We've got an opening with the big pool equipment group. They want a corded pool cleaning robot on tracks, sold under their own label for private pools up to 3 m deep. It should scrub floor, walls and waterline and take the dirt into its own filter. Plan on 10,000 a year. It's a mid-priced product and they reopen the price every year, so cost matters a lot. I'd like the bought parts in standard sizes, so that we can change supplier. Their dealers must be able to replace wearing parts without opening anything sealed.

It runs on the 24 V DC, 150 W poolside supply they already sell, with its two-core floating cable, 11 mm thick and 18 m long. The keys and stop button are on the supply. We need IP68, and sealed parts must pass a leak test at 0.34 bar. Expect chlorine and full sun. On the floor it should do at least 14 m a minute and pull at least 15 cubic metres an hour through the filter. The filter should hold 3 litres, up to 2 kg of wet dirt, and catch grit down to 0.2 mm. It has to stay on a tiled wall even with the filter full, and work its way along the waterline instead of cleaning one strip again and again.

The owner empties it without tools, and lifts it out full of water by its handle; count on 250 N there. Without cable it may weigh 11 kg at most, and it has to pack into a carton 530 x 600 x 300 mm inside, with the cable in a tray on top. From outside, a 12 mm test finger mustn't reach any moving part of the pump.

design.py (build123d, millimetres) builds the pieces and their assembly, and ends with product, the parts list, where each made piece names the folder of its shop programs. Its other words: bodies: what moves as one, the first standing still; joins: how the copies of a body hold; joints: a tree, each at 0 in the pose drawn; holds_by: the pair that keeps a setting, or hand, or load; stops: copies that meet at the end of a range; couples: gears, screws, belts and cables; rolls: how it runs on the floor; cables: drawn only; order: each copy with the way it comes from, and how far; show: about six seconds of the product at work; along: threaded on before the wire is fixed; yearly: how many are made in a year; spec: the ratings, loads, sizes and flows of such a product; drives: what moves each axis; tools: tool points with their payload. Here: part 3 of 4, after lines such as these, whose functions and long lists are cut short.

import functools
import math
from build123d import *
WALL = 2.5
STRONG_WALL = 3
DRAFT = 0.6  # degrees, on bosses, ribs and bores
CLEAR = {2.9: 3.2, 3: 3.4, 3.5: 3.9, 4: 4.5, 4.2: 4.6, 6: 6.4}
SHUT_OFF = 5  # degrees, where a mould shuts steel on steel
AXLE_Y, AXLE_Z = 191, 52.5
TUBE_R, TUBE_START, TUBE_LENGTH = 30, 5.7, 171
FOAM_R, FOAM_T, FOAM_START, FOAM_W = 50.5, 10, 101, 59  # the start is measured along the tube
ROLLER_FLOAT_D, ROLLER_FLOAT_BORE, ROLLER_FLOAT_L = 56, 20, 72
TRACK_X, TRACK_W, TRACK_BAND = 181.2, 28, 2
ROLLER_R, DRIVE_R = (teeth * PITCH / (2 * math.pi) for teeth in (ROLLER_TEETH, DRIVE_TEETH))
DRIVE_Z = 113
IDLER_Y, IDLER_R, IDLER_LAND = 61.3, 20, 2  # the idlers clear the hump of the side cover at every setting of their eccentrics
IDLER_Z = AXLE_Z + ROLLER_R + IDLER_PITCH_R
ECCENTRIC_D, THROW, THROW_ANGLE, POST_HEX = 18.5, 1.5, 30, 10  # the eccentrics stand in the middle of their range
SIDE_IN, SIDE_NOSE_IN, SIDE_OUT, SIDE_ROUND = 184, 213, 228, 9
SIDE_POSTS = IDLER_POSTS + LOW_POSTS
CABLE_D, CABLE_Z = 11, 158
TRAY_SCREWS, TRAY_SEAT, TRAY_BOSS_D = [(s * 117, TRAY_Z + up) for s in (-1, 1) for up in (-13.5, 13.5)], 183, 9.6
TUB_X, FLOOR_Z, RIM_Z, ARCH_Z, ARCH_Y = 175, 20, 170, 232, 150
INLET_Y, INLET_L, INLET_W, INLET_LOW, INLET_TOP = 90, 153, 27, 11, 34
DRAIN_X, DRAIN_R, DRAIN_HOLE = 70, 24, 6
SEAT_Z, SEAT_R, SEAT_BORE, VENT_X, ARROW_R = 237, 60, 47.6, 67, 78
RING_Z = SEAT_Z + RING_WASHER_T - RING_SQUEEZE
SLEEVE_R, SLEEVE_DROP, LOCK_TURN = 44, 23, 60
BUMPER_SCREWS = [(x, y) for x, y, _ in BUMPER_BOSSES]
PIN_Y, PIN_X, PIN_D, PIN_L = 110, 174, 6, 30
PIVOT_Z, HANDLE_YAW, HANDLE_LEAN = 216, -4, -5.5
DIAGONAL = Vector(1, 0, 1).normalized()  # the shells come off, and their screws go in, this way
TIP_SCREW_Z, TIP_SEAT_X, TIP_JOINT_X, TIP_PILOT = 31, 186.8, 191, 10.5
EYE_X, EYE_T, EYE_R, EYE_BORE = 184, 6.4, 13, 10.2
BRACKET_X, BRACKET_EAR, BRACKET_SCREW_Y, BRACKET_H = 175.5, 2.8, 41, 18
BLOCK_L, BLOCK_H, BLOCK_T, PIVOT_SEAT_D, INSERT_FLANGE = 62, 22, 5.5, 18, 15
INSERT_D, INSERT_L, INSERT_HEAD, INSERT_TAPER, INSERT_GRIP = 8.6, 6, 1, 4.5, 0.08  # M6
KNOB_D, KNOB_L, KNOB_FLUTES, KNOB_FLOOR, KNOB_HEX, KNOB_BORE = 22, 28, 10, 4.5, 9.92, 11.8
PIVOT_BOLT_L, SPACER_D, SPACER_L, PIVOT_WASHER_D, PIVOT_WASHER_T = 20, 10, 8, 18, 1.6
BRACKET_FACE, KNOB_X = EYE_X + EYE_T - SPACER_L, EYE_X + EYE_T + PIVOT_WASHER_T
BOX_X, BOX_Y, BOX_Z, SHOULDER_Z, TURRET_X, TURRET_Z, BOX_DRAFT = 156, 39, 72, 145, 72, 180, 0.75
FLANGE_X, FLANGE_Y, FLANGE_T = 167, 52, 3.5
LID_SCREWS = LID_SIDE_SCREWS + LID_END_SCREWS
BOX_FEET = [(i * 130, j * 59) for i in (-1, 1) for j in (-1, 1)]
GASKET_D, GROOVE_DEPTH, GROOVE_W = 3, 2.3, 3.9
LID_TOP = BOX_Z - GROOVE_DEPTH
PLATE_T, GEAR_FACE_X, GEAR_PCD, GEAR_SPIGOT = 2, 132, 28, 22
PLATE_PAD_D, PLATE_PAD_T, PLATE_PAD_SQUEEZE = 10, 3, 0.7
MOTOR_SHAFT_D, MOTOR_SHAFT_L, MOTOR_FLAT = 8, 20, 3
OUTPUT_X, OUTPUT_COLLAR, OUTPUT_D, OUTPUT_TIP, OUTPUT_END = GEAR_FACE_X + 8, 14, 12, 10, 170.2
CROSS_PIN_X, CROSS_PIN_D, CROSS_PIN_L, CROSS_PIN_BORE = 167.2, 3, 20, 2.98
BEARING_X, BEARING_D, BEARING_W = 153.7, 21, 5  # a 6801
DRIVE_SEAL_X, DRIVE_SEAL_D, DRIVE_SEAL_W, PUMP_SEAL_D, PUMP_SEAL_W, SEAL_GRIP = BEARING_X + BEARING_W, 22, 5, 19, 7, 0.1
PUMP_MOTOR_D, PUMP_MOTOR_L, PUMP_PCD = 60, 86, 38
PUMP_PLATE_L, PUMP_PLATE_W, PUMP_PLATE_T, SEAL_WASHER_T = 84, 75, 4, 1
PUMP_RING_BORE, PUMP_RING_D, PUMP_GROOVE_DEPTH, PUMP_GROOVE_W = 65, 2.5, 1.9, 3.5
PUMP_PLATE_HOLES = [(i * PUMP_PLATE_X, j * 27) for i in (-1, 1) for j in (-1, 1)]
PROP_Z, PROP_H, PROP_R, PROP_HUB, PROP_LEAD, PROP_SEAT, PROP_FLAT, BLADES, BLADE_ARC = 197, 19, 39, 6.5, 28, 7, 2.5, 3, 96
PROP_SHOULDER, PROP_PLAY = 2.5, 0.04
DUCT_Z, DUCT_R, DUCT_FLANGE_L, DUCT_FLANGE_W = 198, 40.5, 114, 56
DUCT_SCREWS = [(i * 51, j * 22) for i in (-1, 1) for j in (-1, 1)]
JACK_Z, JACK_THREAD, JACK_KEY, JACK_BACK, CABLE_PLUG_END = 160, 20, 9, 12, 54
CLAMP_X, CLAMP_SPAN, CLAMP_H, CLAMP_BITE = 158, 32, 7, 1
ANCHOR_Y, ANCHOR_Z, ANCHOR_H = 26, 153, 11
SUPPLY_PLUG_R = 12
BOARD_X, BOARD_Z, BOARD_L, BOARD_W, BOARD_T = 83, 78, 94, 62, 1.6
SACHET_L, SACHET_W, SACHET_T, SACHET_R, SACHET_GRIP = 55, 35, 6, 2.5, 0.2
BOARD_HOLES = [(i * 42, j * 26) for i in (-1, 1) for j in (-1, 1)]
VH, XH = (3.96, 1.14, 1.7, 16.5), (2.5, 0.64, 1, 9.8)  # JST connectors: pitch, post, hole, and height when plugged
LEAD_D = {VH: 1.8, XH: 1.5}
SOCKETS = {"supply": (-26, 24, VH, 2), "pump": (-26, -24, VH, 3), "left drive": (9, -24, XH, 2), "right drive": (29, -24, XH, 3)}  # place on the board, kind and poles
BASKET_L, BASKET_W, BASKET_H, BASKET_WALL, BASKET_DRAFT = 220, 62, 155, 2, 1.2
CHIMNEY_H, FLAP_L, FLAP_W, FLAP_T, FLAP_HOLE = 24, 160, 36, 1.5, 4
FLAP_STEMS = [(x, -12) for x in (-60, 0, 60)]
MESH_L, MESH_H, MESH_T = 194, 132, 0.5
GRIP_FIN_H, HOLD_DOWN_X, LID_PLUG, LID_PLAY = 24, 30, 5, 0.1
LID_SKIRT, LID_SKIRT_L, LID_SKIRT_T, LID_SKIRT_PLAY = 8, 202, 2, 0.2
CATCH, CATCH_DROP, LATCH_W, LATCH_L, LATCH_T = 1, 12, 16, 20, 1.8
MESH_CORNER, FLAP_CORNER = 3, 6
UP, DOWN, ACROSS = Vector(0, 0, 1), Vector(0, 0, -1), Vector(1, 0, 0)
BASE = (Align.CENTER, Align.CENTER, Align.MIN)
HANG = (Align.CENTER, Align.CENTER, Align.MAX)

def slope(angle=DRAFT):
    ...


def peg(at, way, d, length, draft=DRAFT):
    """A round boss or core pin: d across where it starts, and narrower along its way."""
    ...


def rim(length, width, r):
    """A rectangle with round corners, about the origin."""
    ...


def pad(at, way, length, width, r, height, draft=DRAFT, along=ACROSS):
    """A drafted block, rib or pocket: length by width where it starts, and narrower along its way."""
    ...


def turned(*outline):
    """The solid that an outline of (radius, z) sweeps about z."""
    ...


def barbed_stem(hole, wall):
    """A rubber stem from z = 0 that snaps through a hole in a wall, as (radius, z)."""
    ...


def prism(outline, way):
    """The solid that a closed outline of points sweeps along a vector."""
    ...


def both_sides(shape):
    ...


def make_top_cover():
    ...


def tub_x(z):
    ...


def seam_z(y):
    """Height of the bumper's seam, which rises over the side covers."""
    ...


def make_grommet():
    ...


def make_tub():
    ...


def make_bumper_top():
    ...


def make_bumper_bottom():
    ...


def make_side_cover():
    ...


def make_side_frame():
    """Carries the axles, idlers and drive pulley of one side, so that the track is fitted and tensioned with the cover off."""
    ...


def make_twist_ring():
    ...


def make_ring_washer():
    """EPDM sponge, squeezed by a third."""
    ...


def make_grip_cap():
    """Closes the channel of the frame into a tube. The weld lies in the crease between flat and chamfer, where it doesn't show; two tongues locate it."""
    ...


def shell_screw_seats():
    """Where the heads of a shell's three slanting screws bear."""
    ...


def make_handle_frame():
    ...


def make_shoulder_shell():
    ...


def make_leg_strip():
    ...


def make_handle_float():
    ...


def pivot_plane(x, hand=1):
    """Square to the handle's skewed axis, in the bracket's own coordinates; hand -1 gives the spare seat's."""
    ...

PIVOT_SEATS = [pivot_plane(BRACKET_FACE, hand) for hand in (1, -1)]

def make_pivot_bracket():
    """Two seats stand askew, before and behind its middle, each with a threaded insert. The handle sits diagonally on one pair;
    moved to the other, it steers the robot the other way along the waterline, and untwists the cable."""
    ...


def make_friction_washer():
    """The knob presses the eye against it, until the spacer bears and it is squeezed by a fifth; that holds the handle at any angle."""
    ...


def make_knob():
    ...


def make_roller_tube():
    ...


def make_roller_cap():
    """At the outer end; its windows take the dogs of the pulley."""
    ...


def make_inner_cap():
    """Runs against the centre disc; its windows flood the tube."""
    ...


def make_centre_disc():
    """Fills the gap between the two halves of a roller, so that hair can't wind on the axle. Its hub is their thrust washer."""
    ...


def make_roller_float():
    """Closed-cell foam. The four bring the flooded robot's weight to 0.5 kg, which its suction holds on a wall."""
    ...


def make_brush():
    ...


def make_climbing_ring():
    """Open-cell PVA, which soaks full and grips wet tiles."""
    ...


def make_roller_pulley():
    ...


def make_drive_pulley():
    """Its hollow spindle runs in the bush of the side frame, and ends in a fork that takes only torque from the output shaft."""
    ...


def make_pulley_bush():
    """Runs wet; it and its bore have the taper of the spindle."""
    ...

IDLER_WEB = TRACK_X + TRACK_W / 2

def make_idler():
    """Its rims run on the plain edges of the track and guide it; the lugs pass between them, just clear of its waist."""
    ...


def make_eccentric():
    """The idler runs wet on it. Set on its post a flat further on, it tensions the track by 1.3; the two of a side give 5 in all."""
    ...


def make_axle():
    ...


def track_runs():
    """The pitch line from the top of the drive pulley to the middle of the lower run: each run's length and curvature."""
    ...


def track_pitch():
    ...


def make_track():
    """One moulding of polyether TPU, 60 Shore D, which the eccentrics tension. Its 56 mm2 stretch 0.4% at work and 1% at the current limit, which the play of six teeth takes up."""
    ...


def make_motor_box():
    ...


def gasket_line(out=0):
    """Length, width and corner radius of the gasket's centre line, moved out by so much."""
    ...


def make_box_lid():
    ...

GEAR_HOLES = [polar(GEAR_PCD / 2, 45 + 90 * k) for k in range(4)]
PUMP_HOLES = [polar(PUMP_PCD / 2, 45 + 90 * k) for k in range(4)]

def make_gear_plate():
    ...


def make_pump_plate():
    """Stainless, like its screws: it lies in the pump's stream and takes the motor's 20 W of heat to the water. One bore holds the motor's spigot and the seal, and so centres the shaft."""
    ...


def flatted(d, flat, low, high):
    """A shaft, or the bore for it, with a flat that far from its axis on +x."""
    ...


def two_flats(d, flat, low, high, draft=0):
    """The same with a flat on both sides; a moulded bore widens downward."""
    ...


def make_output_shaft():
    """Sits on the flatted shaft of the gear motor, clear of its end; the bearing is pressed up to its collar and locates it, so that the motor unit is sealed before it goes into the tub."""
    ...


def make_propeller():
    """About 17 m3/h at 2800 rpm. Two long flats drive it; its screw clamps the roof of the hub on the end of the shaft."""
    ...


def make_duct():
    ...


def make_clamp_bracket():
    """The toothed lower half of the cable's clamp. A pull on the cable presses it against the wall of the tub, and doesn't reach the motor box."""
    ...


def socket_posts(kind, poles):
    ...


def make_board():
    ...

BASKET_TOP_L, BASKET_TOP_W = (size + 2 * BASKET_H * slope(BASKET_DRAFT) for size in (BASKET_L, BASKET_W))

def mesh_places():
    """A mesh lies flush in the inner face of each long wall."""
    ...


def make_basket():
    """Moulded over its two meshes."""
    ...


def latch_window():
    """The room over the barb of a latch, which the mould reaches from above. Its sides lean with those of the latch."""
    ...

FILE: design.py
@functools.cache
def make_basket_lid():
    """Its lip plugs the basket, and two latches let its grip lift the full basket out. Two skirts hold the long rims in when a dirty mesh makes the walls bulge."""
    x, y, low = BASKET_TOP_L / 2 + CATCH, BASKET_TOP_W / 2 + LID_SKIRT_PLAY, -CATCH_DROP - LID_PLAY
    inset = BASKET_WALL * (1 + slope(BASKET_DRAFT)) + LID_PLAY
    plug = lambda more, draft: pad((0, 0, 0), DOWN, BASKET_TOP_L - 2 * (inset + more), BASKET_TOP_W - 2 * (inset + more), 9.1 - more, LID_PLUG, draft)
    arm = [(0.3, 0), (0.15, low), (-0.8, low), (-0.8, low - 0.6), (0.3, low - 4), (0.4, -LATCH_L), (LATCH_T - 0.2, -LATCH_L), (LATCH_T + 0.3, 0)]
    skirt = [(0, 0), (0.1, 2 - LID_SKIRT), (0.8, -LID_SKIRT), (LID_SKIRT_T - 0.15, -LID_SKIRT), (LID_SKIRT_T, 0)]
    with BuildPart() as lid:
        add(pad((0, 0, 0), UP, BASKET_TOP_L + 1, 2 * (y + LID_SKIRT_T), 11.5, BASKET_WALL, 2))
        add(both_sides(pad((x, 0, 0), UP, 2 * (LATCH_T + 1), LATCH_W + 10, 1.5, BASKET_WALL, 2)))
        add(plug(0, BASKET_DRAFT + 1) - plug(1.7, -1))
        add(both_sides(prism([(-x, y + a, z) for a, z in skirt], ACROSS * 2 * x) & pad((0, y, 0), DOWN, LID_SKIRT_L, 10, 0, LID_SKIRT, SHUT_OFF)))
        add(both_sides(prism([(x + a, -LATCH_W, z) for a, z in arm], (0, 2 * LATCH_W, 0)) & pad((x, 0, 0), DOWN, 10, LATCH_W, 0, LATCH_L, SHUT_OFF)))
        add(both_sides(latch_window()), mode=Mode.SUBTRACT)
        add(pad((0, 0, BASKET_WALL), UP, 3 * HOLD_DOWN_X, 2.2, 0, GRIP_FIN_H, 0.7))  # finger grip
        add([pad((s * 1.5 * HOLD_DOWN_X, 0, BASKET_WALL), UP, 2, 14, 0, GRIP_FIN_H, 0.7) for s in (-1, 1)])
        add(both_sides(peg((BASKET_L / 3, 0, 0), UP, 2, BASKET_WALL, 0)), mode=Mode.SUBTRACT)  # air vents
    return lid.part


def make_filter_mesh():
    """Woven polypropylene, 150 microns, drawn as a plain sheet"""
    with BuildPart() as mesh:
        with BuildSketch():
            RectangleRounded(MESH_L, MESH_H, MESH_CORNER)
        extrude(amount=MESH_T)
    return mesh.part


def make_inlet_flap():
    """Hinges on three barbed stems; the stream lifts it, and it shuts the dirt in when the pump stops."""
    outline = barbed_stem(FLAP_HOLE, BASKET_WALL)
    stem = turned((0, 0), *[(r, -z) for r, z in outline], (0, -outline[-1][1]))
    with BuildPart() as flap:
        with BuildSketch():
            RectangleRounded(FLAP_L, FLAP_W, FLAP_CORNER)
        extrude(amount=FLAP_T)
        with Locations(*FLAP_STEMS):
            add(stem)
    return flap.part


def make_drain_flap():
    """Suction holds it shut; it falls open when the robot is lifted."""
    with BuildPart() as flap:
        with BuildSketch(Plane.XZ):
            Polygon((0, -2), (8, -2), (DRAIN_R, -1), (DRAIN_R, 0), *barbed_stem(DRAIN_HOLE, STRONG_WALL), (0, STRONG_WALL + 4), align=None)
        revolve(axis=Axis.Z)
    return flap.part


# ---------------------------------------------------------------- bought parts

GEAR_D, GEAR_L, GEAR_CAN, GEAR_THREAD = 36, 39.5, 57, 7
JACK_FLATS, JACK_GASKET, JACK_SQUEEZE, JACK_COLLAR, JACK_NOSE, JACK_BORE = 25, 1, 0.2, 5, 15, 14


def make_pan_screw(d, length, head_d, head_h, tapping=False):
    point = [(0.1 * d, -length), (d / 2, 0.8 * d - length)] if tapping else [(0.38 * d, -length), (d / 2, 0.12 * d - length)]
    with BuildPart() as screw:
        with BuildSketch(Plane.XZ):
            with BuildLine():
                Polyline((0.3 * head_d, head_h), (0, head_h), (0, -length), *point, (d / 2, 0), (head_d / 2, 0), (head_d / 2, 0.45 * head_h))
                RadiusArc((head_d / 2, 0.45 * head_h), (0.3 * head_d, head_h), -0.8 * head_h)
            make_face()
        revolve(axis=Axis.Z)
        add([pad((0, 0, head_h), DOWN, a, b, 0, 0.6 * head_h, 8) for a, b in ((0.55 * head_d, 0.25 * d), (0.25 * d, 0.55 * head_d))], mode=Mode.SUBTRACT)
    return screw.part


def make_tapping_screw(d, length):
    return make_pan_screw(d, length, 1.9 * d, 0.83 * d, True)


def make_nut(d, flats, height, collar=0):
    with BuildPart() as nut:
        with BuildSketch():
            RegularPolygon(flats / 2, 6, major_radius=False)
        extrude(amount=height)
        if collar:
            Cylinder(0.46 * flats, height + collar, align=BASE)
        Cylinder(d / 2, height + collar, align=BASE, mode=Mode.SUBTRACT)
    return nut.part


def make_pivot_bolt():
    with BuildPart() as bolt:
        with BuildSketch():
            RegularPolygon(5, 6, major_radius=False)
        extrude(amount=4)
        Cylinder(3, PIVOT_BOLT_L, align=HANG)
        chamfer(bolt.edges().sort_by(Axis.Z)[0], 0.6)
    return bolt.part


def make_pivot_insert():
    """Its flange lies flush in the seat, at z = 0; its knurls melt into the bracket and aren't drawn"""
    with BuildPart() as insert:
        Cylinder(INSERT_FLANGE / 2, INSERT_HEAD, align=HANG)
        chamfer(insert.edges().sort_by(Axis.Z)[-1], 0.3)
        add(peg((0, 0, -INSERT_HEAD), DOWN, INSERT_D, INSERT_L - INSERT_HEAD, INSERT_TAPER))
        add([peg((0, 0, 0), DOWN, 6, INSERT_L, 0), peg((0, 0, 0), DOWN, 6.6, 1, 45)], mode=Mode.SUBTRACT)
    return insert.part


def make_washer(bore, d, thick):
    with BuildPart() as washer:
        Cylinder(d / 2, thick, align=BASE)
        Cylinder(bore / 2, thick, align=BASE, mode=Mode.SUBTRACT)
    return washer.part


def make_pin(d, length):
    with BuildPart() as pin:
        Cylinder(d / 2, length, align=BASE)
        chamfer(pin.edges().filter_by(GeomType.CIRCLE), d / 10)
    return pin.part


def make_bearing_ring(bore, d):
    with BuildPart() as ring:
        add(make_washer(bore, d, BEARING_W))
        chamfer([edge for edge in ring.edges().filter_by(GeomType.CIRCLE) if round(2 * edge.radius, 1) in (OUTPUT_D, BEARING_D)], 0.3)
    return ring.part


def make_o_ring(bore, cord):
    with BuildPart() as ring:
        Torus((bore + cord) / 2, cord / 2)
    return ring.part


def make_plate_pad():
    with BuildPart() as foot:
        Cylinder(PLATE_PAD_D / 2, PLATE_PAD_T, align=HANG)
    return foot.part


def make_shaft_seal(d, outer, w):
    """The open side with the spring, +z, faces the water. Its rubber case is a little larger than its bore."""
    r, h = d / 2, (outer + SEAL_GRIP - d) / 2
    ring = [(0.93, 0), (1, 0.1), (1, 0.9), (0.93, 1), (0.76, 1), (0.72, 0.95), (0.72, 0.28)]
    lip = [(0.3, 0.28), (0.25, 0.42), (0.3, 0.56), (0.3, 0.76), (0.36, 0.8), (0.36, 0.88), (0.3, 0.95), (0.23, 0.95), (0, 0.72), (0.205, 0.28), (0.22, 0)]
    with BuildPart() as seal:
        with BuildSketch(Plane.XZ):
            Polygon(*[(r + a * h, b * w) for a, b in ring], *[(r + a * w, b * w) for a, b in lip], align=None)
            with Locations((r + 0.34 * w, 0.66 * w)):
                Circle(0.07 * w)
        revolve(axis=Axis.Z)
    return seal.part


def make_lid_gasket():
    length, width, r = gasket_line()
    with BuildPart() as gasket:
        with BuildSketch(Plane.XZ):
            with Locations((length / 2, 0)):
                Circle(GASKET_D / 2)
        sweep(path=rim(length, width, r))
    return gasket.part


def make_gearbox():
    with BuildPart() as box:
        Cylinder(GEAR_D / 2, GEAR_L, align=HANG)
        chamfer(box.edges().filter_by(GeomType.CIRCLE), 0.4)
        Cylinder(GEAR_SPIGOT / 2, 2.5, align=BASE)
        with Locations(*GEAR_HOLES):
            Cylinder(1.5, GEAR_THREAD, align=HANG, mode=Mode.SUBTRACT)
        Cylinder(MOTOR_SHAFT_D / 2 + 0.1, 2 * GEAR_THREAD, mode=Mode.SUBTRACT)
    return box.part


def make_gear_motor_can():
    end = -GEAR_L - GEAR_CAN
    with BuildPart() as motor:
        with Locations((0, 0, end)):
            Cylinder(GEAR_D / 2 - 0.1, GEAR_CAN, align=BASE)
            fillet(motor.edges().sort_by(Axis.Z)[0], 1)
            Cylinder(5.7, 2, align=HANG)
        with Locations((-12, 0, end - 2.5), (12, 0, end - 2.5)):
            Box(0.5, 3.2, 7)  # terminals
    return motor.part


def make_gear_motor_shaft():
    with BuildPart() as shaft:
        add(peg((0, 0, -GEAR_THREAD), UP, MOTOR_SHAFT_D, GEAR_THREAD + 5, 0))
        add(flatted(MOTOR_SHAFT_D, MOTOR_FLAT, 5, MOTOR_SHAFT_L))
    return shaft.part


def make_pump_motor():
    with BuildPart() as motor:
        Cylinder(PUMP_MOTOR_D / 2, PUMP_MOTOR_L, align=HANG)
        chamfer(motor.edges().filter_by(GeomType.CIRCLE), 1.5)
        Cylinder(PUMP_SEAL_D / 2 - 0.02, PUMP_PLATE_T, align=BASE)  # spigot
        with Locations((0, 0, -12), (0, 0, 16 - PUMP_MOTOR_L)):  # joints of the end shields
            add(make_washer(PUMP_MOTOR_D - 0.8, PUMP_MOTOR_D + 1, 0.6), mode=Mode.SUBTRACT)
        with Locations((-6, -18, -PUMP_MOTOR_L), (6, -18, -PUMP_MOTOR_L)):
            Box(4.8, 0.8, 5, align=HANG)  # terminals
        with Locations(*PUMP_HOLES):
            Cylinder(2, 8, align=HANG, mode=Mode.SUBTRACT)
        Cylinder(MOTOR_SHAFT_D / 2 + 0.1, 24, mode=Mode.SUBTRACT)
    return motor.part


PUMP_SHAFT_STEP, PUMP_SHAFT_TOP = PROP_Z + PROP_SHOULDER - 0.5 - TURRET_Z, PROP_Z + PROP_H - WALL - TURRET_Z


def make_pump_shaft():
    with BuildPart() as shaft:
        add(peg((0, 0, -12), UP, MOTOR_SHAFT_D, PUMP_SHAFT_STEP + 12, 0))
        chamfer(shaft.edges().sort_by(Axis.Z)[-1], 0.4)
        add(two_flats(PROP_SEAT, PROP_FLAT, PUMP_SHAFT_STEP, PUMP_SHAFT_TOP))
        add(peg((0, 0, PUMP_SHAFT_TOP), DOWN, 3, 9, 0), mode=Mode.SUBTRACT)
    return shaft.part


def make_cable_socket():
    """It stands on the wall at z = 0. Its leads are soldered to the two tags behind it before it goes in."""
    with BuildPart() as socket:
        with Locations((0, 0, JACK_GASKET - JACK_SQUEEZE)):
            add(make_nut(JACK_BORE, JACK_FLATS, JACK_COLLAR - JACK_GASKET + JACK_SQUEEZE))
        r = JACK_THREAD / 2
        add(turned((0, -9), (r - 0.7, -9), (r, -8.3), (r, JACK_NOSE - 0.7), (r - 0.7, JACK_NOSE), (JACK_BORE / 2, JACK_NOSE), (JACK_BORE / 2, JACK_COLLAR), (0, JACK_COLLAR)))
        add(pad((JACK_KEY + 1, 0, 0), DOWN, 2, JACK_THREAD, 0, 9, 0), mode=Mode.SUBTRACT)  # the flat that keys it
        with Locations((0, -3, -JACK_BACK), (0, 3, -JACK_BACK)):
            Cylinder(1.2, JACK_BACK + JACK_NOSE - 3, align=BASE)
    return socket.part


def make_cable_plug():
    """Coupling ring, body with screw terminals, and gland."""
    with BuildPart() as plug:
        r, nose = JACK_THREAD / 2, JACK_BORE / 2 - 0.1
        add(turned((0, JACK_COLLAR + 0.5), (nose, JACK_COLLAR + 0.5), (nose, JACK_NOSE), (r, JACK_NOSE), (r, JACK_COLLAR + 1), (12, JACK_COLLAR + 1), (12, 22), (10.5, 23), (10.5, 41), (9, 42),
                   (9, CABLE_PLUG_END - 3), (7, CABLE_PLUG_END), (0, CABLE_PLUG_END)))
        with Locations((0, 0, 42)):
            add(make_nut(CABLE_D, 21, 6))
        with Locations((0, -3, JACK_COLLAR), (0, 3, JACK_COLLAR)):
            Cylinder(1.25, JACK_NOSE - JACK_COLLAR, align=BASE, mode=Mode.SUBTRACT)
    return plug.part


def make_cable_clamp():
    """Its joint face is z = 0."""
    with BuildPart() as clamp:
        with BuildSketch():
            SlotCenterToCenter(CLAMP_SPAN, 8, rotation=90)
            with Locations((0, -CLAMP_SPAN / 2), (0, CLAMP_SPAN / 2)):
                Circle(CLEAR[3.5] / 2, mode=Mode.SUBTRACT)
        extrude(amount=CLAMP_H)
        add(peg((-4, 0, -CLAMP_BITE / 2), ACROSS, CABLE_D, 8, 0), mode=Mode.SUBTRACT)
    return clamp.part


def make_desiccant():
    with BuildPart() as sachet:
        Box(SACHET_L, SACHET_W, SACHET_T, align=BASE)
        fillet(sachet.edges(), SACHET_R)
    return sachet.part


def make_board_socket(kind, poles):
    pitch, post, _, _ = kind
    with BuildPart() as socket:
        if kind == VH:
            Box(poles * pitch, 7, 3.2, align=BASE)
            with Locations((0, 2.9, 0)):
                Box(poles * pitch - 3, 1.2, 9.4, align=BASE)  # the ramp that keys and locks the plug
        else:
            Box(poles * pitch + 2.4, 5.75, 7, align=BASE)
            with Locations((0, 0, 2.2)):
                Box(poles * pitch + 0.8, 4.2, 5, align=BASE, mode=Mode.SUBTRACT)
        with Locations(*[(x, 0, -3.5) for x in socket_posts(kind, poles)]):
            Box(post, post, 14.4 if kind == VH else 9.5, align=BASE)
    return socket.part


def make_board_plug(kind, poles):
    pitch, post, _, top = kind
    length, width, y, low = (poles * pitch, 5.8, -0.6, 3.2) if kind == VH else (poles * pitch + 0.7, 4.1, 0, 2.2)
    with BuildPart() as plug:
        with Locations((0, y, low)):
            Box(length, width, top - low, align=BASE)
        with Locations(*[(x, 0, 0) for x in socket_posts(kind, poles)]):
            Box(post, post, 0.7 * top, align=BASE, mode=Mode.SUBTRACT)
    return plug.part


def make_supply_plug():
    with BuildPart() as plug:
        add(turned((0, 0), (6.5, 0), (9.5, 22), (9.5, 42), (SUPPLY_PLUG_R, 42), (SUPPLY_PLUG_R, 58), (8.5, 58), (8.5, 66), (7, 66), (7, 56), (0, 56)))
        with Locations((-3, 0, 56), (3, 0, 56)):
            Cylinder(1.2, 8, align=BASE)
    return plug.part


# ---------------------------------------------------------------- assembly

def facing(at, way):
    """The place of a screw whose head bears at a point, and looks along a way."""
    return Plane(at, z_dir=way).location


RIGHT = Plane.YZ.location
SIDES = [RIGHT, Rot(0, 0, 180) * RIGHT]
HANDLE = Pos(0, 0, PIVOT_Z) * Rot(0, 0, HANDLE_YAW) * Rot(HANDLE_LEAN, 0, 0)
SHOULDERS = [HANDLE, HANDLE * Rot(0, 0, 180)]
BRACKETS = [side * Pos(0, PIVOT_Z) for side in SIDES]
PIVOTS = [bracket * pivot_plane(0).location for bracket in BRACKETS]
DRIVES = [side * Pos(0, DRIVE_Z) for side in SIDES]
MESH_TURN = math.degrees(-sum(length for length, _ in track_runs()[:4]) % track_pitch() / ROLLER_R)  # brings a groove under a tooth
ROLLERS = [side * Pos(s * AXLE_Y, AXLE_Z) * Rot(0, 0, -s * MESH_TURN) for side in SIDES for s in (-1, 1)]
BASKETS = [Rot(0, 0, turn) * Pos(0, INLET_Y, FLOOR_Z + STRONG_WALL) for turn in (0, 180)]
IDLERS = [side * Pos(s * IDLER_Y, IDLER_Z) * Rot(0, 0, s * (90 - THROW_ANGLE)) for side in SIDES for s in (-1, 1)]
JACK = Pos(TURRET_X, 0, JACK_Z) * Rot(0, 90 - BOX_DRAFT, 0)
BOARD_SOCKETS = {name: Pos(BOARD_X + x, y, BOARD_Z + BOARD_T) for name, (x, y, *_) in SOCKETS.items()}
SUPPLY_PLUG = (440, 45, SUPPLY_PLUG_R)

if __name__ == "__main__":
    side_cover, shell, strip, block, bracket, knob = make_side_cover(), make_shoulder_shell(), make_leg_strip(), make_handle_float(), make_pivot_bracket(), make_knob()
    tube, cap, brush, foam, pulley, axle = make_roller_tube(), make_roller_cap(), make_brush(), make_climbing_ring(), make_roller_pulley(), make_axle()
    track, drive_pulley, idler, output, gear_plate = make_track(), make_drive_pulley(), make_idler(), make_output_shaft(), make_gear_plate()
    basket, basket_lid, mesh, inlet_flap, drain_flap = make_basket(), make_basket_lid(), make_filter_mesh(), make_inlet_flap(), make_drain_flap()
    gearbox, can, gear_shaft, drive_seal = make_gearbox(), make_gear_motor_can(), make_gear_motor_shaft(), make_shaft_seal(OUTPUT_D, DRIVE_SEAL_D, DRIVE_SEAL_W)
    short, long, stout, small = make_tapping_screw(3.5, 13), make_tapping_screw(3.5, 16), make_tapping_screw(4.2, 13), make_tapping_screw(2.9, 9.5)
    m3, m4, nut = make_pan_screw(3, 8, 5.6, 2.4), make_pan_screw(4, 12, 8, 3.1), make_nut(4, 7, 3.2, 1.8)
    insert, spacer, washer = make_pivot_insert(), make_washer(CLEAR[6], SPACER_D, SPACER_L), make_washer(CLEAR[6], PIVOT_WASHER_D, PIVOT_WASHER_T)
    bolt, friction, pin, cross_pin = make_pivot_bolt(), make_friction_washer(), make_pin(PIN_D, PIN_L), make_pin(CROSS_PIN_D, CROSS_PIN_L)
    side_frame, bush, eccentric, roller_float = make_side_frame(), make_pulley_bush(), make_eccentric(), make_roller_float()
    inner_ring, outer_ring, plate_pad, seal_washer = make_bearing_ring(OUTPUT_D, 14.9), make_bearing_ring(15.4, BEARING_D), make_plate_pad(), make_washer(4.1, 8, SEAL_WASHER_T)
    assembly = Compound(children=[
        Location() * make_tub(),  # Tub-1
        Location() * make_top_cover(),  # Top cover-1
        Pos(0, 0, SEAT_Z) * make_ring_washer(),  # Ring washer-1
        Pos(0, 0, RING_Z) * Rot(0, 0, 90 - LOCK_TURN / 2) * make_twist_ring(),  # Twist ring-1
        Location() * make_bumper_top(),  # Bumper top-1
        Location() * make_bumper_bottom(),  # Bumper bottom-1
        *[facing((x, y, seam_z(y) - WALL), DOWN) * short for x, y in BUMPER_SCREWS],  # Bumper screw
        *[side * Pos(s * PIN_Y, seam_z(PIN_Y), PIN_X) * pin for side in SIDES for s in (-1, 1)],  # Bumper pin
        *[side * side_frame for side in SIDES],  # Side frame
        *[side * Pos(x, y, TRAY_SEAT + WALL) * stout for side in SIDES for x, y in TRAY_SCREWS],  # Frame screw
        *[side * side_cover for side in SIDES],  # Side cover
        *[side * Pos(x, y, SIDE_NOSE_IN + WALL) * stout for side in SIDES for x, y in SIDE_POSTS],  # Side screw
        HANDLE * make_handle_frame(),  # Handle frame-1
        HANDLE * make_grip_cap(),  # Grip cap-1
        *[place * shell for place in SHOULDERS],  # Shoulder shell
        *[place * strip for place in SHOULDERS],  # Leg strip
        *[place * block for place in SHOULDERS],  # Handle float
        *[place * facing(seat, -DIAGONAL) * long for place in SHOULDERS for seat in shell_screw_seats()],  # Shell screw
        *[place * facing((TIP_SEAT_X, 0, TIP_SCREW_Z), -ACROSS) * make_tapping_screw(2.9, 13) for place in SHOULDERS],  # Tip screw
        *[place * bracket for place in BRACKETS],  # Pivot bracket
        *[place * Pos(s * BRACKET_SCREW_Y, 0, BRACKET_X + BRACKET_EAR) * m4 for place in BRACKETS for s in (-1, 1)],  # Bracket screw
        *[place * Pos(s * BRACKET_SCREW_Y, 0, TUB_X - STRONG_WALL - 0.03) * Rot(180, 0, 0) * nut for place in BRACKETS for s in (-1, 1)],  # Bracket nut
        *[place * seat.location * insert for place in BRACKETS for seat in PIVOT_SEATS],  # Pivot insert
        *[place * Pos(0, 0, BRACKET_FACE) * spacer for place in PIVOTS],  # Pivot spacer
        *[place * Pos(0, 0, EYE_X + EYE_T) * washer for place in PIVOTS],  # Pivot washer
        *[place * Pos(0, 0, BRACKET_FACE) * friction for place in PIVOTS],  # Friction washer
        *[place * Pos(0, 0, KNOB_X) * knob for place in PIVOTS],  # Knob
        *[place * Pos(0, 0, KNOB_X + KNOB_FLOOR) * bolt for place in PIVOTS],  # Pivot bolt
        *[RIGHT * Pos(y, AXLE_Z) * axle for y in (-AXLE_Y, AXLE_Y)],  # Axle
        *[RIGHT * Pos(y, AXLE_Z) * make_centre_disc() for y in (-AXLE_Y, AXLE_Y)],  # Centre disc
        *[place * Pos(0, 0, TUBE_START) * tube for place in ROLLERS],  # Roller tube
        *[place * Pos(0, 0, TUBE_START + (TUBE_LENGTH - ROLLER_FLOAT_L) / 2) * roller_float for place in ROLLERS],  # Roller float
        *[place * Pos(0, 0, TUBE_START) * Rot(0, 180, 0) * make_inner_cap() for place in ROLLERS],  # Inner cap
        *[place * Pos(0, 0, TUBE_START + TUBE_LENGTH) * cap for place in ROLLERS],  # Roller cap
        *[place * Pos(0, 0, TUBE_START) * brush for place in ROLLERS],  # Brush
        *[place * Pos(0, 0, TUBE_START + FOAM_START) * foam for place in ROLLERS],  # Climbing ring
        *[place * pulley for place in ROLLERS],  # Roller pulley
        *[side * track for side in SIDES],  # Track
        *[place * idler for place in IDLERS],  # Idler
        *[place * eccentric for place in IDLERS],  # Eccentric
        *[place * bush for place in DRIVES],  # Pulley bush
        *[place * drive_pulley for place in DRIVES],  # Drive pulley
        *[place * output for place in DRIVES],  # Output shaft
        *[place * facing((-CROSS_PIN_L / 2, 0, CROSS_PIN_X), ACROSS) * cross_pin for place in DRIVES],  # Cross pin
        *[place * Pos(0, 0, BEARING_X) * inner_ring for place in DRIVES],  # Bearing inner ring
        *[place * Pos(0, 0, BEARING_X) * outer_ring for place in DRIVES],  # Bearing outer ring
        *[place * Pos(0, 0, DRIVE_SEAL_X) * drive_seal for place in DRIVES],  # Drive seal
        *[place * Pos(0, 0, GEAR_FACE_X) * gearbox for place in DRIVES],  # Gearbox
        *[place * Pos(0, 0, GEAR_FACE_X) * can for place in DRIVES],  # Drive motor
        *[place * Pos(0, 0, GEAR_FACE_X) * gear_shaft for place in DRIVES],  # Gearbox shaft
        *[place * Pos(0, 0, GEAR_FACE_X) * gear_plate for place in DRIVES],  # Gear plate
        *[place * Pos(x, y, GEAR_FACE_X + PLATE_T) * m3 for place in DRIVES for x, y in GEAR_HOLES],  # Gearbox screw
        Location() * make_motor_box(),  # Motor box-1
        Location() * make_box_lid(),  # Box lid-1
        *[facing((s * (GEAR_FACE_X + PLATE_T / 2), 0, LID_TOP), DOWN) * plate_pad for s in (1, -1)],  # Plate pad
        Pos(0, 0, LID_TOP + GASKET_D / 2) * make_lid_gasket(),  # Lid gasket-1
        *[facing((x, y, LID_TOP - STRONG_WALL), DOWN) * long for x, y in LID_SCREWS],  # Lid screw
        *[Pos(x, y, BOX_Z + FLANGE_T) * stout for x, y in BOX_FEET],  # Box screw
        Pos(0, 0, TURRET_Z) * make_pump_motor(),  # Pump motor-1
        Pos(0, 0, TURRET_Z) * make_pump_shaft(),  # Pump shaft-1
        Pos(0, 0, TURRET_Z) * make_pump_plate(),  # Pump plate-1
        Pos(0, 0, TURRET_Z + PUMP_GROOVE_DEPTH - PUMP_RING_D / 2) * make_o_ring(PUMP_RING_BORE, PUMP_RING_D),  # Plate gasket-1
        *[Pos(x, y, TURRET_Z + PUMP_PLATE_T) * seal_washer for x, y in PUMP_HOLES],  # Sealing washer
        *[Pos(x, y, TURRET_Z + PUMP_PLATE_T + SEAL_WASHER_T) * m4 for x, y in PUMP_HOLES],  # Pump motor screw
        *[Pos(x, y, TURRET_Z + PUMP_PLATE_T) * short for x, y in PUMP_PLATE_HOLES],  # Pump plate screw
        Pos(0, 0, TURRET_Z + PUMP_PLATE_T) * make_shaft_seal(MOTOR_SHAFT_D, PUMP_SEAL_D, PUMP_SEAL_W),  # Pump seal-1
        Pos(0, 0, PROP_Z) * make_propeller(),  # Propeller-1
        Pos(0, 0, PROP_Z + PROP_H) * m3,  # Propeller screw-1
        Location() * make_duct(),  # Duct-1
        *[Pos(x, y, DUCT_Z + STRONG_WALL) * short for x, y in DUCT_SCREWS],  # Duct screw
        Pos(BOARD_X, 0, BOARD_Z) * make_board(),  # Control board-1
        *[Pos(BOARD_X + x, y, BOARD_Z + BOARD_T) * small for x, y in BOARD_HOLES],  # Board screw
        BOARD_SOCKETS["supply"] * make_board_socket(*SOCKETS["supply"][2:]),  # Board socket-1
        BOARD_SOCKETS["supply"] * make_board_plug(*SOCKETS["supply"][2:]),  # Board plug-1
        BOARD_SOCKETS["pump"] * make_board_socket(*SOCKETS["pump"][2:]),  # Pump socket-1
        BOARD_SOCKETS["pump"] * make_board_plug(*SOCKETS["pump"][2:]),  # Pump plug-1
        BOARD_SOCKETS["left drive"] * make_board_socket(*SOCKETS["left drive"][2:]),  # Left drive socket-1
        BOARD_SOCKETS["left drive"] * make_board_plug(*SOCKETS["left drive"][2:]),  # Left drive plug-1
        BOARD_SOCKETS["right drive"] * make_board_socket(*SOCKETS["right drive"][2:]),  # Right drive socket-1
        BOARD_SOCKETS["right drive"] * make_board_plug(*SOCKETS["right drive"][2:]),  # Right drive plug-1
        Pos(-BOARD_X, 0, LID_TOP) * make_desiccant(),  # Desiccant-1
        JACK * make_cable_socket(),  # Cable socket-1
        JACK * make_washer(JACK_THREAD + 0.2, JACK_FLATS, JACK_GASKET),  # Socket gasket-1
        JACK * Pos(0, 0, -STRONG_WALL - 5) * make_nut(JACK_THREAD, 26, 5),  # Socket nut-1
        JACK * make_cable_plug(),  # Cable plug-1
        Location() * make_clamp_bracket(),  # Clamp bracket-1
        *[facing((tub_x(ANCHOR_Z) + 0.03, s * ANCHOR_Y, ANCHOR_Z), ACROSS) * short for s in (-1, 1)],  # Anchor screw
        Pos(CLAMP_X, 0, CABLE_Z) * make_cable_clamp(),  # Cable clamp-1

        *[Pos(CLAMP_X, s * CLAMP_SPAN / 2, CABLE_Z + CLAMP_H) * long for s in (-1, 1)],  # Clamp screw
        Pos(tub_x(CABLE_Z), 0, CABLE_Z) * Rot(0, DRAFT - 90, 0) * make_grommet(),  # Grommet-1
        facing(SUPPLY_PLUG, (1, 1, 0)) * make_supply_plug(),  # Supply plug-1
        *[place * basket for place in BASKETS],  # Basket
        *[place * Pos(0, 0, BASKET_H) * basket_lid for place in BASKETS],  # Basket lid
        *[place * wall * mesh for place in BASKETS for wall in mesh_places()],  # Filter mesh
        *[place * Pos(0, 0, CHIMNEY_H) * inlet_flap for place in BASKETS],  # Inlet flap
        *[Pos(x, 0, FLOOR_Z) * drain_flap for x in (-DRAIN_X, DRAIN_X)],  # Drain flap
    ])


# ---------------------------------------------------------------- product

def copies(name, *numbers):
    """Names of copies: all of a count, or those listed."""
    return [f"{name}-{k}" for k in (range(1, numbers[0] + 1) if len(numbers) == 1 else numbers)]


def made(name, material, finish, **more):
    return {name: {"folder": name.lower().replace(" ", "_"), "material": material, "finish": finish, **more}}


def stainless(name):
    return {"bought": name, "material": "stainless steel 316", "finish": "stainless steel"}


def tapped(d, pitch, spots, top, deep):
    return [{"male": False, "d": d, "pitch": pitch, "from": [x, y, top], "to": [x, y, top - deep]} for x, y in spots]


def put(names, way=None, travel=0, **more):
    step = {"put": [names] if isinstance(names, str) else names, **more}
    return {**step, "from": [round(c, 4) for c in way], "travel": travel} if way else step


def aside(name, *steps):
    return {"group": name, "steps": list(steps)}


def outward(place):
    return Plane(place).z_dir


def roller_steps(k):
    """One roller half is built up, and slid on to its axle."""
    way = outward(ROLLERS[k - 1])
    return [aside(f"roller {k}", put(f"Roller tube-{k}"), put(f"Roller float-{k}", way, 120), put(f"Brush-{k}", way, 175), put(f"Climbing ring-{k}", way, 75), put(f"Inner cap-{k}", -way, 20), put(f"Roller cap-{k}", way, 20),
                  put(f"Roller pulley-{k}", way, 10)), put(f"@roller {k}", way, 230)]


def gear_motor_steps(k):
    way = outward(SIDES[k - 1])
    return [aside(f"gear motor {k}", put([f"Gearbox-{k}", f"Drive motor-{k}", f"Gearbox shaft-{k}"]), put(f"Gear plate-{k}", way, 25), put(copies("Gearbox screw", *range(4 * k - 3, 4 * k + 1)), way, 12)),
            put(f"@gear motor {k}", DOWN, 80), aside(f"output {k}", put(f"Output shaft-{k}"), put([f"Bearing inner ring-{k}", f"Bearing outer ring-{k}"], way, 20)), put(f"@output {k}", way, 30),
            put(f"Drive seal-{k}", way, 15), put(f"Cross pin-{k}", (0, 1, 0), 20)]


def shoulder_steps(k):
    plane = Plane(SHOULDERS[k - 1])
    way = (plane.x_dir + plane.z_dir).normalized()
    return [put(f"Handle float-{k}", way, 70), aside(f"shell {k}", put(f"Shoulder shell-{k}"), put(f"Leg strip-{k}", way, 20)), put(f"@shell {k}", way, 90),
            put(copies("Shell screw", *range(3 * k - 2, 3 * k + 1)), -way, 100), put(f"Tip screw-{k}", -plane.x_dir, 20)]


def pivot_steps(k):
    way = outward(PIVOTS[k - 1])
    inserts = [put(f"Pivot insert-{2 * k - 1 + i}", outward(BRACKETS[k - 1] * seat.location), 10) for i, seat in enumerate(PIVOT_SEATS)]
    return [put(f"Pivot spacer-{k}", way, 12), put(f"Friction washer-{k}", -way, 10), aside(f"bracket {k}", put(f"Pivot bracket-{k}"), *inserts), put(f"@bracket {k}", -way, 20),
            aside(f"knob {k}", put(f"Knob-{k}"), put(f"Pivot bolt-{k}", way, 45), put(f"Pivot washer-{k}", -way, 20)), put(f"@knob {k}", way, 22)]


def frame_steps(k):
    way = outward(SIDES[k - 1])
    return [put(f"Side frame-{k}", way, 60), put(copies("Frame screw", *range(4 * k - 3, 4 * k + 1)), way, 60)]


def side_steps(k):
    """Without the drive pulley the track is slack, and goes over the flanges by hand; the eccentrics go in last and tension it."""
    way = outward(SIDES[k - 1])
    return [put(f"Pulley bush-{k}", way, 40), put(copies("Idler", 2 * k - 1, 2 * k), way, 40), put(f"Track-{k}", in_place="wound"),
            put(f"Drive pulley-{k}", way, 65), put(copies("Eccentric", 2 * k - 1, 2 * k), way, 40), put(f"Side cover-{k}", way, 60), put(copies("Side screw", *range(4 * k - 3, 4 * k + 1)), way, 30)]


def basket_steps(k):
    return [aside(f"basket {k}", put(copies("Filter mesh", 2 * k - 1, 2 * k)), put(f"Basket-{k}", DOWN, 160), put(f"Inlet flap-{k}", UP, 140), put(f"Basket lid-{k}", UP, 24)), put(f"@basket {k}", UP, 220)]


def motor_leads(socket, ends, *via):
    """Two leads from the outer poles of a plug on the board: 0.75 mm2 in a VH plug, and AWG 22, the most that its contacts crimp, in an XH.
    They are long enough to be plugged in with the lid 70 below the box."""
    x, y, kind, poles = SOCKETS[socket]
    start, reach = BOARD_Z + BOARD_T + kind[3], socket_posts(kind, poles)[-1]
    return [{"d": LEAD_D[kind], "finish": colour, "through": [["frame", [BOARD_X + x + s * reach, y, start], [0, 0, 1]], *[["frame", [a, b + s * apart, c + s * (1 - apart)], way] for (a, b, c), way, apart in via], ["frame", *end]]}
            for s, colour, end in zip((-1, 1), ("red plastic", "black plastic"), ends)]


BLUE, BLACK, WHITE, GREY, FROSTED = "#1e96f5 plastic", "#141516 plastic", "#e4e8ea plastic", "#8d918a plastic", "translucent #b4bfc3 plastic"
GEAR_MOTOR = "planetary gear motor 36 mm, 24 V, 60 rpm, 2.5 N m"
PUMP_MOTOR = "brushed DC pump motor 60 x 86, 24 V, 75 W, 2800 rpm, thermal cut-out 110 C, two ball bearings, stainless shaft with a hard-chromed seal land"
JACK_NAME = "sealed panel socket M20 x 1.5 with a flat and a keyed, rewirable plug for an 11 mm cable, 2 poles, 15 A, IP68"
CONNECTORS = {"Board": "JST VH header and locking plug, 2 poles, 10 A", "Pump": "JST VH header and locking plug, 3 poles, 10 A",  # no two are alike
              "Left drive": "JST XH header and plug, 2 poles, 3 A", "Right drive": "JST XH header and plug, 3 poles, 3 A"}
ROLLER_NAMES = ["right front roller", "right rear roller", "left rear roller", "left front roller"]
IDLER_NAMES = [name.replace("roller", "idler") for name in ROLLER_NAMES]
DRIVE_NAMES = ["right drive", "left drive"]
TERMINAL_X = GEAR_FACE_X - GEAR_L - GEAR_CAN - 4
FOLD = 89.5  # the handle lies on the bumper this far from upright

product = {
    "name": "Corded wall-climbing pool cleaner",
    "yearly": 10000,
    "pieces": {
        **made("Tub", "ABS", BLACK), **made("Top cover", "ASA", BLUE), **made("Twist ring", "ASA", BLACK), **made("Ring washer", "foam", "black foam"), **made("Grommet", "rubber EPDM", "black rubber"),
        **made("Bumper top", "PP", FROSTED), **made("Bumper bottom", "PP", FROSTED), **made("Side cover", "ASA", "#1d2120 plastic"),
        **made("Handle frame", "ASA", BLACK), **made("Grip cap", "ASA", BLACK), **made("Shoulder shell", "ASA", BLUE), **made("Leg strip", "ASA", BLACK), **made("Handle float", "foam", "white foam"),
        **made("Pivot bracket", "PP-GF30", BLACK), **made("Knob", "ASA", BLUE), **made("Friction washer", "rubber EPDM", "black rubber"),
        **made("Side frame", "PP-GF30", BLACK), **made("Pulley bush", "HDPE", WHITE), **made("Eccentric", "HDPE", WHITE), **made("Clamp bracket", "PP-GF30", BLACK),
        **made("Axle", "stainless steel 316", "stainless steel"), **made("Roller tube", "ABS", GREY), **made("Roller cap", "acetal (POM)", WHITE), **made("Brush", "TPE", "#8b90ad plastic"),
        **made("Inner cap", "acetal (POM)", WHITE), **made("Centre disc", "HDPE", WHITE),
        **made("Climbing ring", "foam", "#535c59 foam"), **made("Roller pulley", "acetal (POM)", WHITE), **made("Track", "TPU", GREY), **made("Idler", "acetal (POM)", GREY),
        **made("Roller float", "foam", "white foam"), **made("Drive pulley", "acetal (POM)", WHITE), **made("Output shaft", "stainless steel 316", "stainless steel"),
        **made("Motor box", "PP-GF30", BLACK), **made("Box lid", "PP-GF30", BLACK), **made("Gear plate", "galvanised steel DX51D", "zinc steel"), **made("Pump plate", "stainless steel 316", "stainless steel"),
        **made("Propeller", "PP-GF30", BLACK), **made("Duct", "ABS", BLACK), **made("Control board", "FR4", "green"),
        **made("Basket", "PP", WHITE), **made("Basket lid", "PP", WHITE), **made("Filter mesh", "PP", "#cfd3d6 plastic"), **made("Inlet flap", "rubber EPDM", "black rubber"), **made("Drain flap", "rubber EPDM", "black rubber"),
        **{name: stainless("TAPPING 3.5x13") for name in ("Bumper screw", "Pump plate screw", "Duct screw", "Anchor screw")},
        **{name: stainless("TAPPING 3.5x16") for name in ("Shell screw", "Lid screw", "Clamp screw")},
        **{name: stainless("TAPPING 4.2x13") for name in ("Side screw", "Frame screw", "Box screw")},
        # The pan head screws on the motors and the propeller have a locking patch
        **{name: stainless("ISO7045 M3x8") for name in ("Gearbox screw", "Propeller screw")},
        "Tip screw": stainless("TAPPING 2.9x13"), "Board screw": stainless("TAPPING 2.9x9.5"), "Pump motor screw": stainless("ISO7045 M4x12"), "Bracket screw": stainless("ISO7045 M4x12"), "Bracket nut": stainless("ISO10511 M4"),
        # The bolt in each knob has a nylon locking patch, and clamps washer and spacer tight on the insert, so that the handle can't undo it
        "Pivot bolt": stainless("ISO4017 M6x20"), "Pivot washer": {**stainless("large washer ISO7093 M6, 18 x 1.6"), "grams": 2.8},
        "Pivot spacer": {**stainless("round spacer M6 x 8, bore 6.4, outside 10"), "grams": 3},
        "Pivot insert": {**stainless("knurled tapered heat-set insert M6 x 6 with a flange"), "grams": 2, "threads": tapped(6, 1, [(0, 0)], 0, INSERT_L)},
        "Bumper pin": stainless("ISO2338 6x30"), "Cross pin": stainless("ISO2338 3x20"),
        "Bearing inner ring": {"bought": "BEARING 6801"}, "Bearing outer ring": {"bought": "BEARING 6801"}, "Plate pad": {"bought": "FOOT 10x3"},
        "Sealing washer": {"bought": "bonded seal M4, 4.1 x 8 x 1, stainless with an EPDM lip", "material": "stainless steel 316", "finish": "stainless steel", "grams": 0.2},
        "Gearbox": {"bought": GEAR_MOTOR, "material": "steel and zinc", "finish": "steel", "grams": 181.7, "threads": tapped(3, 0.5, GEAR_HOLES, 0, GEAR_THREAD)},
        "Drive motor": {"bought": GEAR_MOTOR, "material": "zinc steel", "finish": "grey zinc steel", "grams": 215},
        "Gearbox shaft": {"bought": GEAR_MOTOR, "material": "steel C45", "finish": "steel", "grams": 11},
        "Pump motor": {"bought": PUMP_MOTOR, "material": "zinc steel", "finish": "grey zinc steel", "grams": 950, "threads": tapped(4, 0.7, PUMP_HOLES, 0, 8)},
        "Pump shaft": {"bought": PUMP_MOTOR, "material": "stainless steel 316", "finish": "stainless steel", "grams": 20, "threads": tapped(3, 0.5, [(0, 0)], PUMP_SHAFT_TOP, 9)},
        "Drive seal": {"bought": "rotary shaft seal 12 x 22 x 5, type A, nbr, stainless spring", "material": "rubber NBR", "finish": "black rubber", "grams": 3.4},
        "Pump seal": {"bought": "rotary shaft seal 8 x 19 x 7, twin lip, nbr, stainless spring", "material": "rubber NBR", "finish": "black rubber", "grams": 3.8},
        "Lid gasket": {"bought": "O-ring 240 x 3, EPDM", "material": "rubber EPDM", "finish": "black rubber", "grams": 6.5},
        "Plate gasket": {"bought": "O-ring 65 x 2.5, EPDM", "material": "rubber EPDM", "finish": "black rubber", "grams": 1.2},
        "Cable socket": {"bought": JACK_NAME, "material": "PA6 and tinned brass", "finish": "black plastic", "grams": 10,
                         "threads": [{"male": True, "d": JACK_THREAD, "pitch": 1.5, "from": [0, 0, a], "to": [0, 0, b]} for a, b in ((0, -9), (JACK_COLLAR, JACK_NOSE))]},
        "Socket gasket": {"bought": JACK_NAME, "material": "rubber EPDM", "finish": "black rubber", "grams": 0.2},
        "Socket nut": {"bought": JACK_NAME, "material": "PA6", "finish": "black plastic", "grams": 2, "threads": tapped(JACK_THREAD, 1.5, [(0, 0)], 5, 5)},
        "Cable plug": {"bought": JACK_NAME, "material": "PA6 and tinned brass", "finish": "black plastic", "grams": 20, "threads": tapped(JACK_THREAD, 1.5, [(0, 0)], JACK_NOSE, JACK_NOSE - JACK_COLLAR - 1)},
        "Cable clamp": {"bought": "nylon clamp bar for an 11 mm cable", "material": "PA6", "finish": "black plastic", "grams": 1.8},
        "Desiccant": {"bought": "silica gel sachet, 10 g", "material": "paper and silica gel", "finish": "white", "grams": 10},
        **{f"{name} {part}": {"bought": kind, "material": "PA6 and tinned brass", "finish": "white plastic", "grams": 0.6} for name, kind in CONNECTORS.items() for part in ("socket", "plug")},
        "Supply plug": {"bought": "keyed cable plug, 2 poles, 24 V 10 A, IP68, for the poolside supply", "material": "PA6", "finish": "black plastic", "grams": 25},
    },
    "bodies": {
        "frame": ["Tub-1"],
        "handle": ["Handle frame-1", "Grip cap-1", *copies("Shoulder shell", 2), *copies("Leg strip", 2), *copies("Handle float", 2), *copies("Shell screw", 6), *copies("Tip screw", 2)],
        "ring": ["Twist ring-1"],
        "propeller": ["Pump shaft-1", "Propeller-1", "Propeller screw-1"],
        **{name: [f"{piece}-{k}" for piece in ("Gearbox shaft", "Output shaft", "Bearing inner ring", "Cross pin", "Drive pulley")] for k, name in enumerate(DRIVE_NAMES, 1)},
        **{name: [f"{piece}-{k}" for piece in ("Roller tube", "Roller float", "Inner cap", "Roller cap", "Brush", "Climbing ring", "Roller pulley")] for k, name in enumerate(ROLLER_NAMES, 1)},
        **{name: [f"Idler-{k}"] for k, name in enumerate(IDLER_NAMES, 1)},
    },
    "joins": [
        # The weld is ultrasonic; its energy director melts away and isn't drawn
        ["Grip cap-1", "Handle frame-1", "weld"], ["Ring washer-1", "Top cover-1", "glue"], ["Pump seal-1", "Pump plate-1", "press"], ["Grommet-1", "Tub-1", "snap"],
        *[[f"{a}-{k}", f"{b}-{k}", how] for k in (1, 2) for a, b, how in (("Leg strip", "Shoulder shell", "glue"), ("Pivot bolt", "Knob", "press"), ("Cross pin", "Output shaft", "press"),
                                                                             ("Bearing inner ring", "Output shaft", "press"), ("Inlet flap", "Basket", "snap"), ("Basket lid", "Basket", "snap"))],
        *[[f"{a}-{k}", b, how] for k in (1, 2) for a, b, how in (("Drive seal", "Motor box-1", "press"), ("Bearing outer ring", "Motor box-1", "press"), ("Plate pad", "Box lid-1", "press"),
                                                                     ("Drain flap", "Tub-1", "snap"), ("Basket", "Tub-1", "rests"))],
        *[[f"Pivot insert-{k}", f"Pivot bracket-{(k + 1) // 2}", "press"] for k in range(1, 5)],
        *[[f"{name} socket-1", "Control board-1", "solder"] for name in CONNECTORS],
        *[[f"Basket-{(k + 1) // 2}", f"Filter mesh-{k}", "overmould"] for k in range(1, 5)],
        # These soft pieces are stretched on or squeezed in by hand
        ["Desiccant-1", "Box lid-1", "press"],
        *[[f"{a}-{k}", f"{b}-{k}", "press"] for k in range(1, 5) for a, b in (("Climbing ring", "Brush"), ("Brush", "Roller tube"), ("Roller float", "Roller tube"))],
    ],
    "joints": [
        {"name": "handle", "type": "hinge", "on": "frame", "moves": "handle", "at": [0, 0, PIVOT_Z], "axis": outward(PIVOTS[0]), "range": [-FOLD - HANDLE_LEAN, FOLD - HANDLE_LEAN], "holds_by": ["Friction washer-1", "Handle frame-1"]},
        # Toward the open end the ring also rises 1.3 on its ramps, and there it lifts out
        {"name": "cover lock", "type": "hinge", "on": "frame", "moves": "ring", "at": [0, 0, RING_Z], "axis": [0, 0, 1], "range": [0, LOCK_TURN], "holds_by": ["Ring washer-1", "Twist ring-1"]},
        {"name": "pump", "type": "hinge", "on": "frame", "moves": "propeller", "at": [0, 0, PROP_Z], "axis": [0, 0, 1]},
        *[{"name": name, "type": "hinge", "on": "frame", "moves": name, "at": (place * Pos(0, 0, TRACK_X)).position, "axis": [1, 0, 0]} for name, place in zip(DRIVE_NAMES, DRIVES)],
        *[{"name": name, "type": "hinge", "on": "frame", "moves": name, "at": (place * Pos(0, 0, TUBE_LENGTH / 2)).position, "axis": [1, 0, 0]} for name, place in zip(ROLLER_NAMES, ROLLERS)],
        *[{"name": name, "type": "hinge", "on": "frame", "moves": name, "at": (place * Pos(0, 0, IDLER_WEB)).position, "axis": [1, 0, 0]} for name, place in zip(IDLER_NAMES, IDLERS)],
    ],
    "stops": [*[{"joint": "cover lock", "at": at, "between": ["Twist ring-1", "Duct-1"]} for at in (0, LOCK_TURN)],
              *[{"joint": "handle", "at": s * FOLD - HANDLE_LEAN, "between": [f"Shoulder shell-{k}", "Bumper top-1"]} for k, s in ((1, -1), (2, 1))]],
    "couples": [
        *[{"follows": name, "drive": DRIVE_NAMES[k // 2], "between": [f"Roller pulley-{k + 1}", f"Drive pulley-{k // 2 + 1}"], "belt": f"Track-{k // 2 + 1}"} for k, name in enumerate(ROLLER_NAMES)],
        *[{"follows": name, "drive": DRIVE_NAMES[k // 2], "between": [f"Idler-{k + 1}", f"Drive pulley-{k // 2 + 1}"], "belt": f"Track-{k // 2 + 1}", "crossed": True} for k, name in enumerate(IDLER_NAMES)],
    ],
    "rolls": {"along": [0, -1, 0], "wheels": [[name, f"Brush-{k}", f"Climbing ring-{k}"] for k, name in enumerate(ROLLER_NAMES, 1)], "driven_by": ROLLER_NAMES[0]},
    # At 55 rpm the gear motors give 16 m a minute. Pushing at a wall asks 1 N m of each, and the propeller 0.16 N m of the pump motor.
    "drives": [
        *[{"joint": name, "by": [f"Gearbox-{k}", f"Gearbox shaft-{k}"], "rated": 2.5, "peak": 3, "speed": 360} for k, name in enumerate(DRIVE_NAMES, 1)],
        {"joint": "pump", "by": ["Pump motor-1", "Pump shaft-1"], "rated": 0.25, "peak": 0.5, "speed": 16800},
    ],
    "tools": [{"on": f"Basket-{k}", "at": (place * Pos(0, 0, BASKET_H / 2)).position, "payload_kg": 1} for k, place in enumerate(BASKETS, 1)],  # wet dirt
